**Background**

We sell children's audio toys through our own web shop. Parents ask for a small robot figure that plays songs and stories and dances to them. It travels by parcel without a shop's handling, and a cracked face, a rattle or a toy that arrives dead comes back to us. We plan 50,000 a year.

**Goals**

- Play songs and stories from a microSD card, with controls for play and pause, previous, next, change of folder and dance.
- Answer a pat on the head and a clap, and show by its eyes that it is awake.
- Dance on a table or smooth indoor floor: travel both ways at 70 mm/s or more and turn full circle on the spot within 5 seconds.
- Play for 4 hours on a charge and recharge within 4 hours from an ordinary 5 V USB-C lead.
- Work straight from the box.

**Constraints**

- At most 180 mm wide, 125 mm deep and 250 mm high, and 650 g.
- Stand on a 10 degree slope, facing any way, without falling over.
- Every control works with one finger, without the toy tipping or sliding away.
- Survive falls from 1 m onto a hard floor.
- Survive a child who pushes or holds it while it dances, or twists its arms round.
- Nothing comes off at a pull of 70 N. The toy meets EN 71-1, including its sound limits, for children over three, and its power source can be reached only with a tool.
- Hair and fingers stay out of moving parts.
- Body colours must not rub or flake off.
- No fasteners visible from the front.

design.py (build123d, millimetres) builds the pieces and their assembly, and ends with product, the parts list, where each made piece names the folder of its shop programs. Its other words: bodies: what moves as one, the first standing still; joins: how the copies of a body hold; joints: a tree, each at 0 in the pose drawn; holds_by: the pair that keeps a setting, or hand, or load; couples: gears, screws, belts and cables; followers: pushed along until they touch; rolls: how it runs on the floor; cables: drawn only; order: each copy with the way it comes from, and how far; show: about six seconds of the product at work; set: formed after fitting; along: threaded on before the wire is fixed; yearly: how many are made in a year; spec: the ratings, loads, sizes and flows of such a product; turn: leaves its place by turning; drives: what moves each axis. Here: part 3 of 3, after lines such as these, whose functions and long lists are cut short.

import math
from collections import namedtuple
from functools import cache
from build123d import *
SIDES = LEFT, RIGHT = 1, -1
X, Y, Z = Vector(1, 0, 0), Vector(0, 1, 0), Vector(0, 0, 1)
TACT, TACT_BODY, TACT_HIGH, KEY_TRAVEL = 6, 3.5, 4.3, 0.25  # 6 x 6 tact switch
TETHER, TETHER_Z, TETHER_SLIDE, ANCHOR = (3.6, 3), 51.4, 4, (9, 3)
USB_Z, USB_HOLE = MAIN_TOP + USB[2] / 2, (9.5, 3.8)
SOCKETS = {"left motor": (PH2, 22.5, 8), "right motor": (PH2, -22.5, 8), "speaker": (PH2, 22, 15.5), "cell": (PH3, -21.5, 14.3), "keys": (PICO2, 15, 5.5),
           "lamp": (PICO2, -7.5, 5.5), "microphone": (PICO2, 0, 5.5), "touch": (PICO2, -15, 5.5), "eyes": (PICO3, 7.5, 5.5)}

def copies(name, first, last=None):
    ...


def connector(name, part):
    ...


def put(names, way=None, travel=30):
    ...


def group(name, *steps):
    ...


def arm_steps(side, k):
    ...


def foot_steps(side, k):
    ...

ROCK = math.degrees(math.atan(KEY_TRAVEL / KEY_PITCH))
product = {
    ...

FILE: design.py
    # Gears and clutch dogs are greased, leads are threaded as their ends go in, and each O-ring is buttoned over its flange
    "order": [
        *foot_steps(LEFT, 1), *foot_steps(RIGHT, 2), arm_steps(LEFT, 1), arm_steps(RIGHT, 2),
        group("eye board", put("Eye board-1"), put(connector("eye board", "socket"), Y, 8)),
        group("eyes", put("Eye mask-1"), put(["Left eye ring-1", "Right eye ring-1"], -Y, 20), put(["Left eye dot-1", "Right eye dot-1"], Y, 35), put("@eye board", Y, 25),
              put(copies("Eye board screw", 1, 2), Y, 25), put(connector("eye board", "plug"), Y, 15)),
        group("head", put("Head front-1"), put("Touch foil-1", Y, 40), put("Bezel-1", Y, 50), put("Face lens-1", Y, 60), put("@eyes", Y, 60), put(copies("Mask screw", 1, 4), Y, 35),
              put(copies("Ear cap", 1, 2), Y, 25), put("Head back-1", Y, 45), put(copies("Head screw", 1, 4), Y, 50)),
        group("key board", put("Key board-1"), *[put([f"Tact switch-{k}", f"Tact plunger-{k}"], -Y, 8) for k in range(1, 6)], put(connector("key board", "socket"), Y, 8)),
        group("main board", put("Main board-1"), put(["USB socket-1", "Card socket-1", *[connector(n, "socket") for n in SOCKETS]], Z, 10),
              put(["Power switch-1", "Power switch lever-1"], Z, 10), put("Memory card-1", Y, 20)),
        group("microphone", put("Microphone boot-1"), put("Microphone-1", Y, 6)),
        group("strap", put("Cell strap-1"), put("Foam pad-1", -Y, 15)),
        group("clamp", put("Speaker clamp-1"), put("Foam pad-2", Y, 20)),
        group("front", put("Torso front-1"), put("Chest panel-1", -Y, 45), put(copies("Panel screw", 1, 2), Y, 35), put("Key ring-1", Y, 45), put("Centre key-1", Y, 45),
              put("@key board", Y, 40), put(copies("Key board screw", 1, 4), Y, 40), put(connector("key board", "plug"), Y, 30), put("@microphone", Y, 35), put("Charge lamp-1", Y, 40),
              put("Cell-1", Y, 25), put("@strap", Y, 20), put(copies("Strap screw", 1, 2), Y, 25)),
        put("Torso back-1"), {"put": ["Port plug-1"], "path": [list(Y * TETHER_SLIDE), list(Z * (USB_Z - TETHER_Z)), list(Y * 12)]},
        put("Speaker-1", -Y, 50), put("@clamp", -Y, 45), put(copies("Clamp screw", 1, 2), -Y, 45),
        put("Power slider-1", -Y, 60), put("@main board", -Y, 60), put("Board clamp-1", -Y, 45), put(copies("Board clamp screw", 1, 2), -Y, 50),
        put("@head", -Y, 60), put("@left arm", -Y, 30), put("@right arm", -Y, 30), put("@left foot", -Y, 70), put("@right foot", -Y, 70),
        put([connector(n, "plug") for n in SOCKETS], Z, 6), put("@front", -Y, 60), put(copies("Torso screw", 1, 4), Y, 65),
    ],
    "show": [
        {"move": {"centre key": KEY_TRAVEL}, "seconds": 0.3}, {"light": True, "move": {"centre key": 0}, "seconds": 0.3},
        {"move": {"key ring.lean": ROCK}, "seconds": 0.2}, {"move": {"key ring.lean": 0}, "seconds": 0.2},
        {"move": {"left shoulder": 110, "right shoulder": -65}, "seconds": 0.8}, {"move": {"roll": 120}, "seconds": 1.3},
        {"move": {"left shoulder": -65, "right shoulder": 110}, "seconds": 0.8}, {"move": {"roll": -40}, "seconds": 1.7},
        {"move": {"roll": 0, "left shoulder": 0, "right shoulder": 0}, "seconds": 0.8},
    ],
    "spec": {"size": [159, 110, 220], "grams": 550, "volts": 3.7, "watts": 1.6, "run_hours": 4},
}
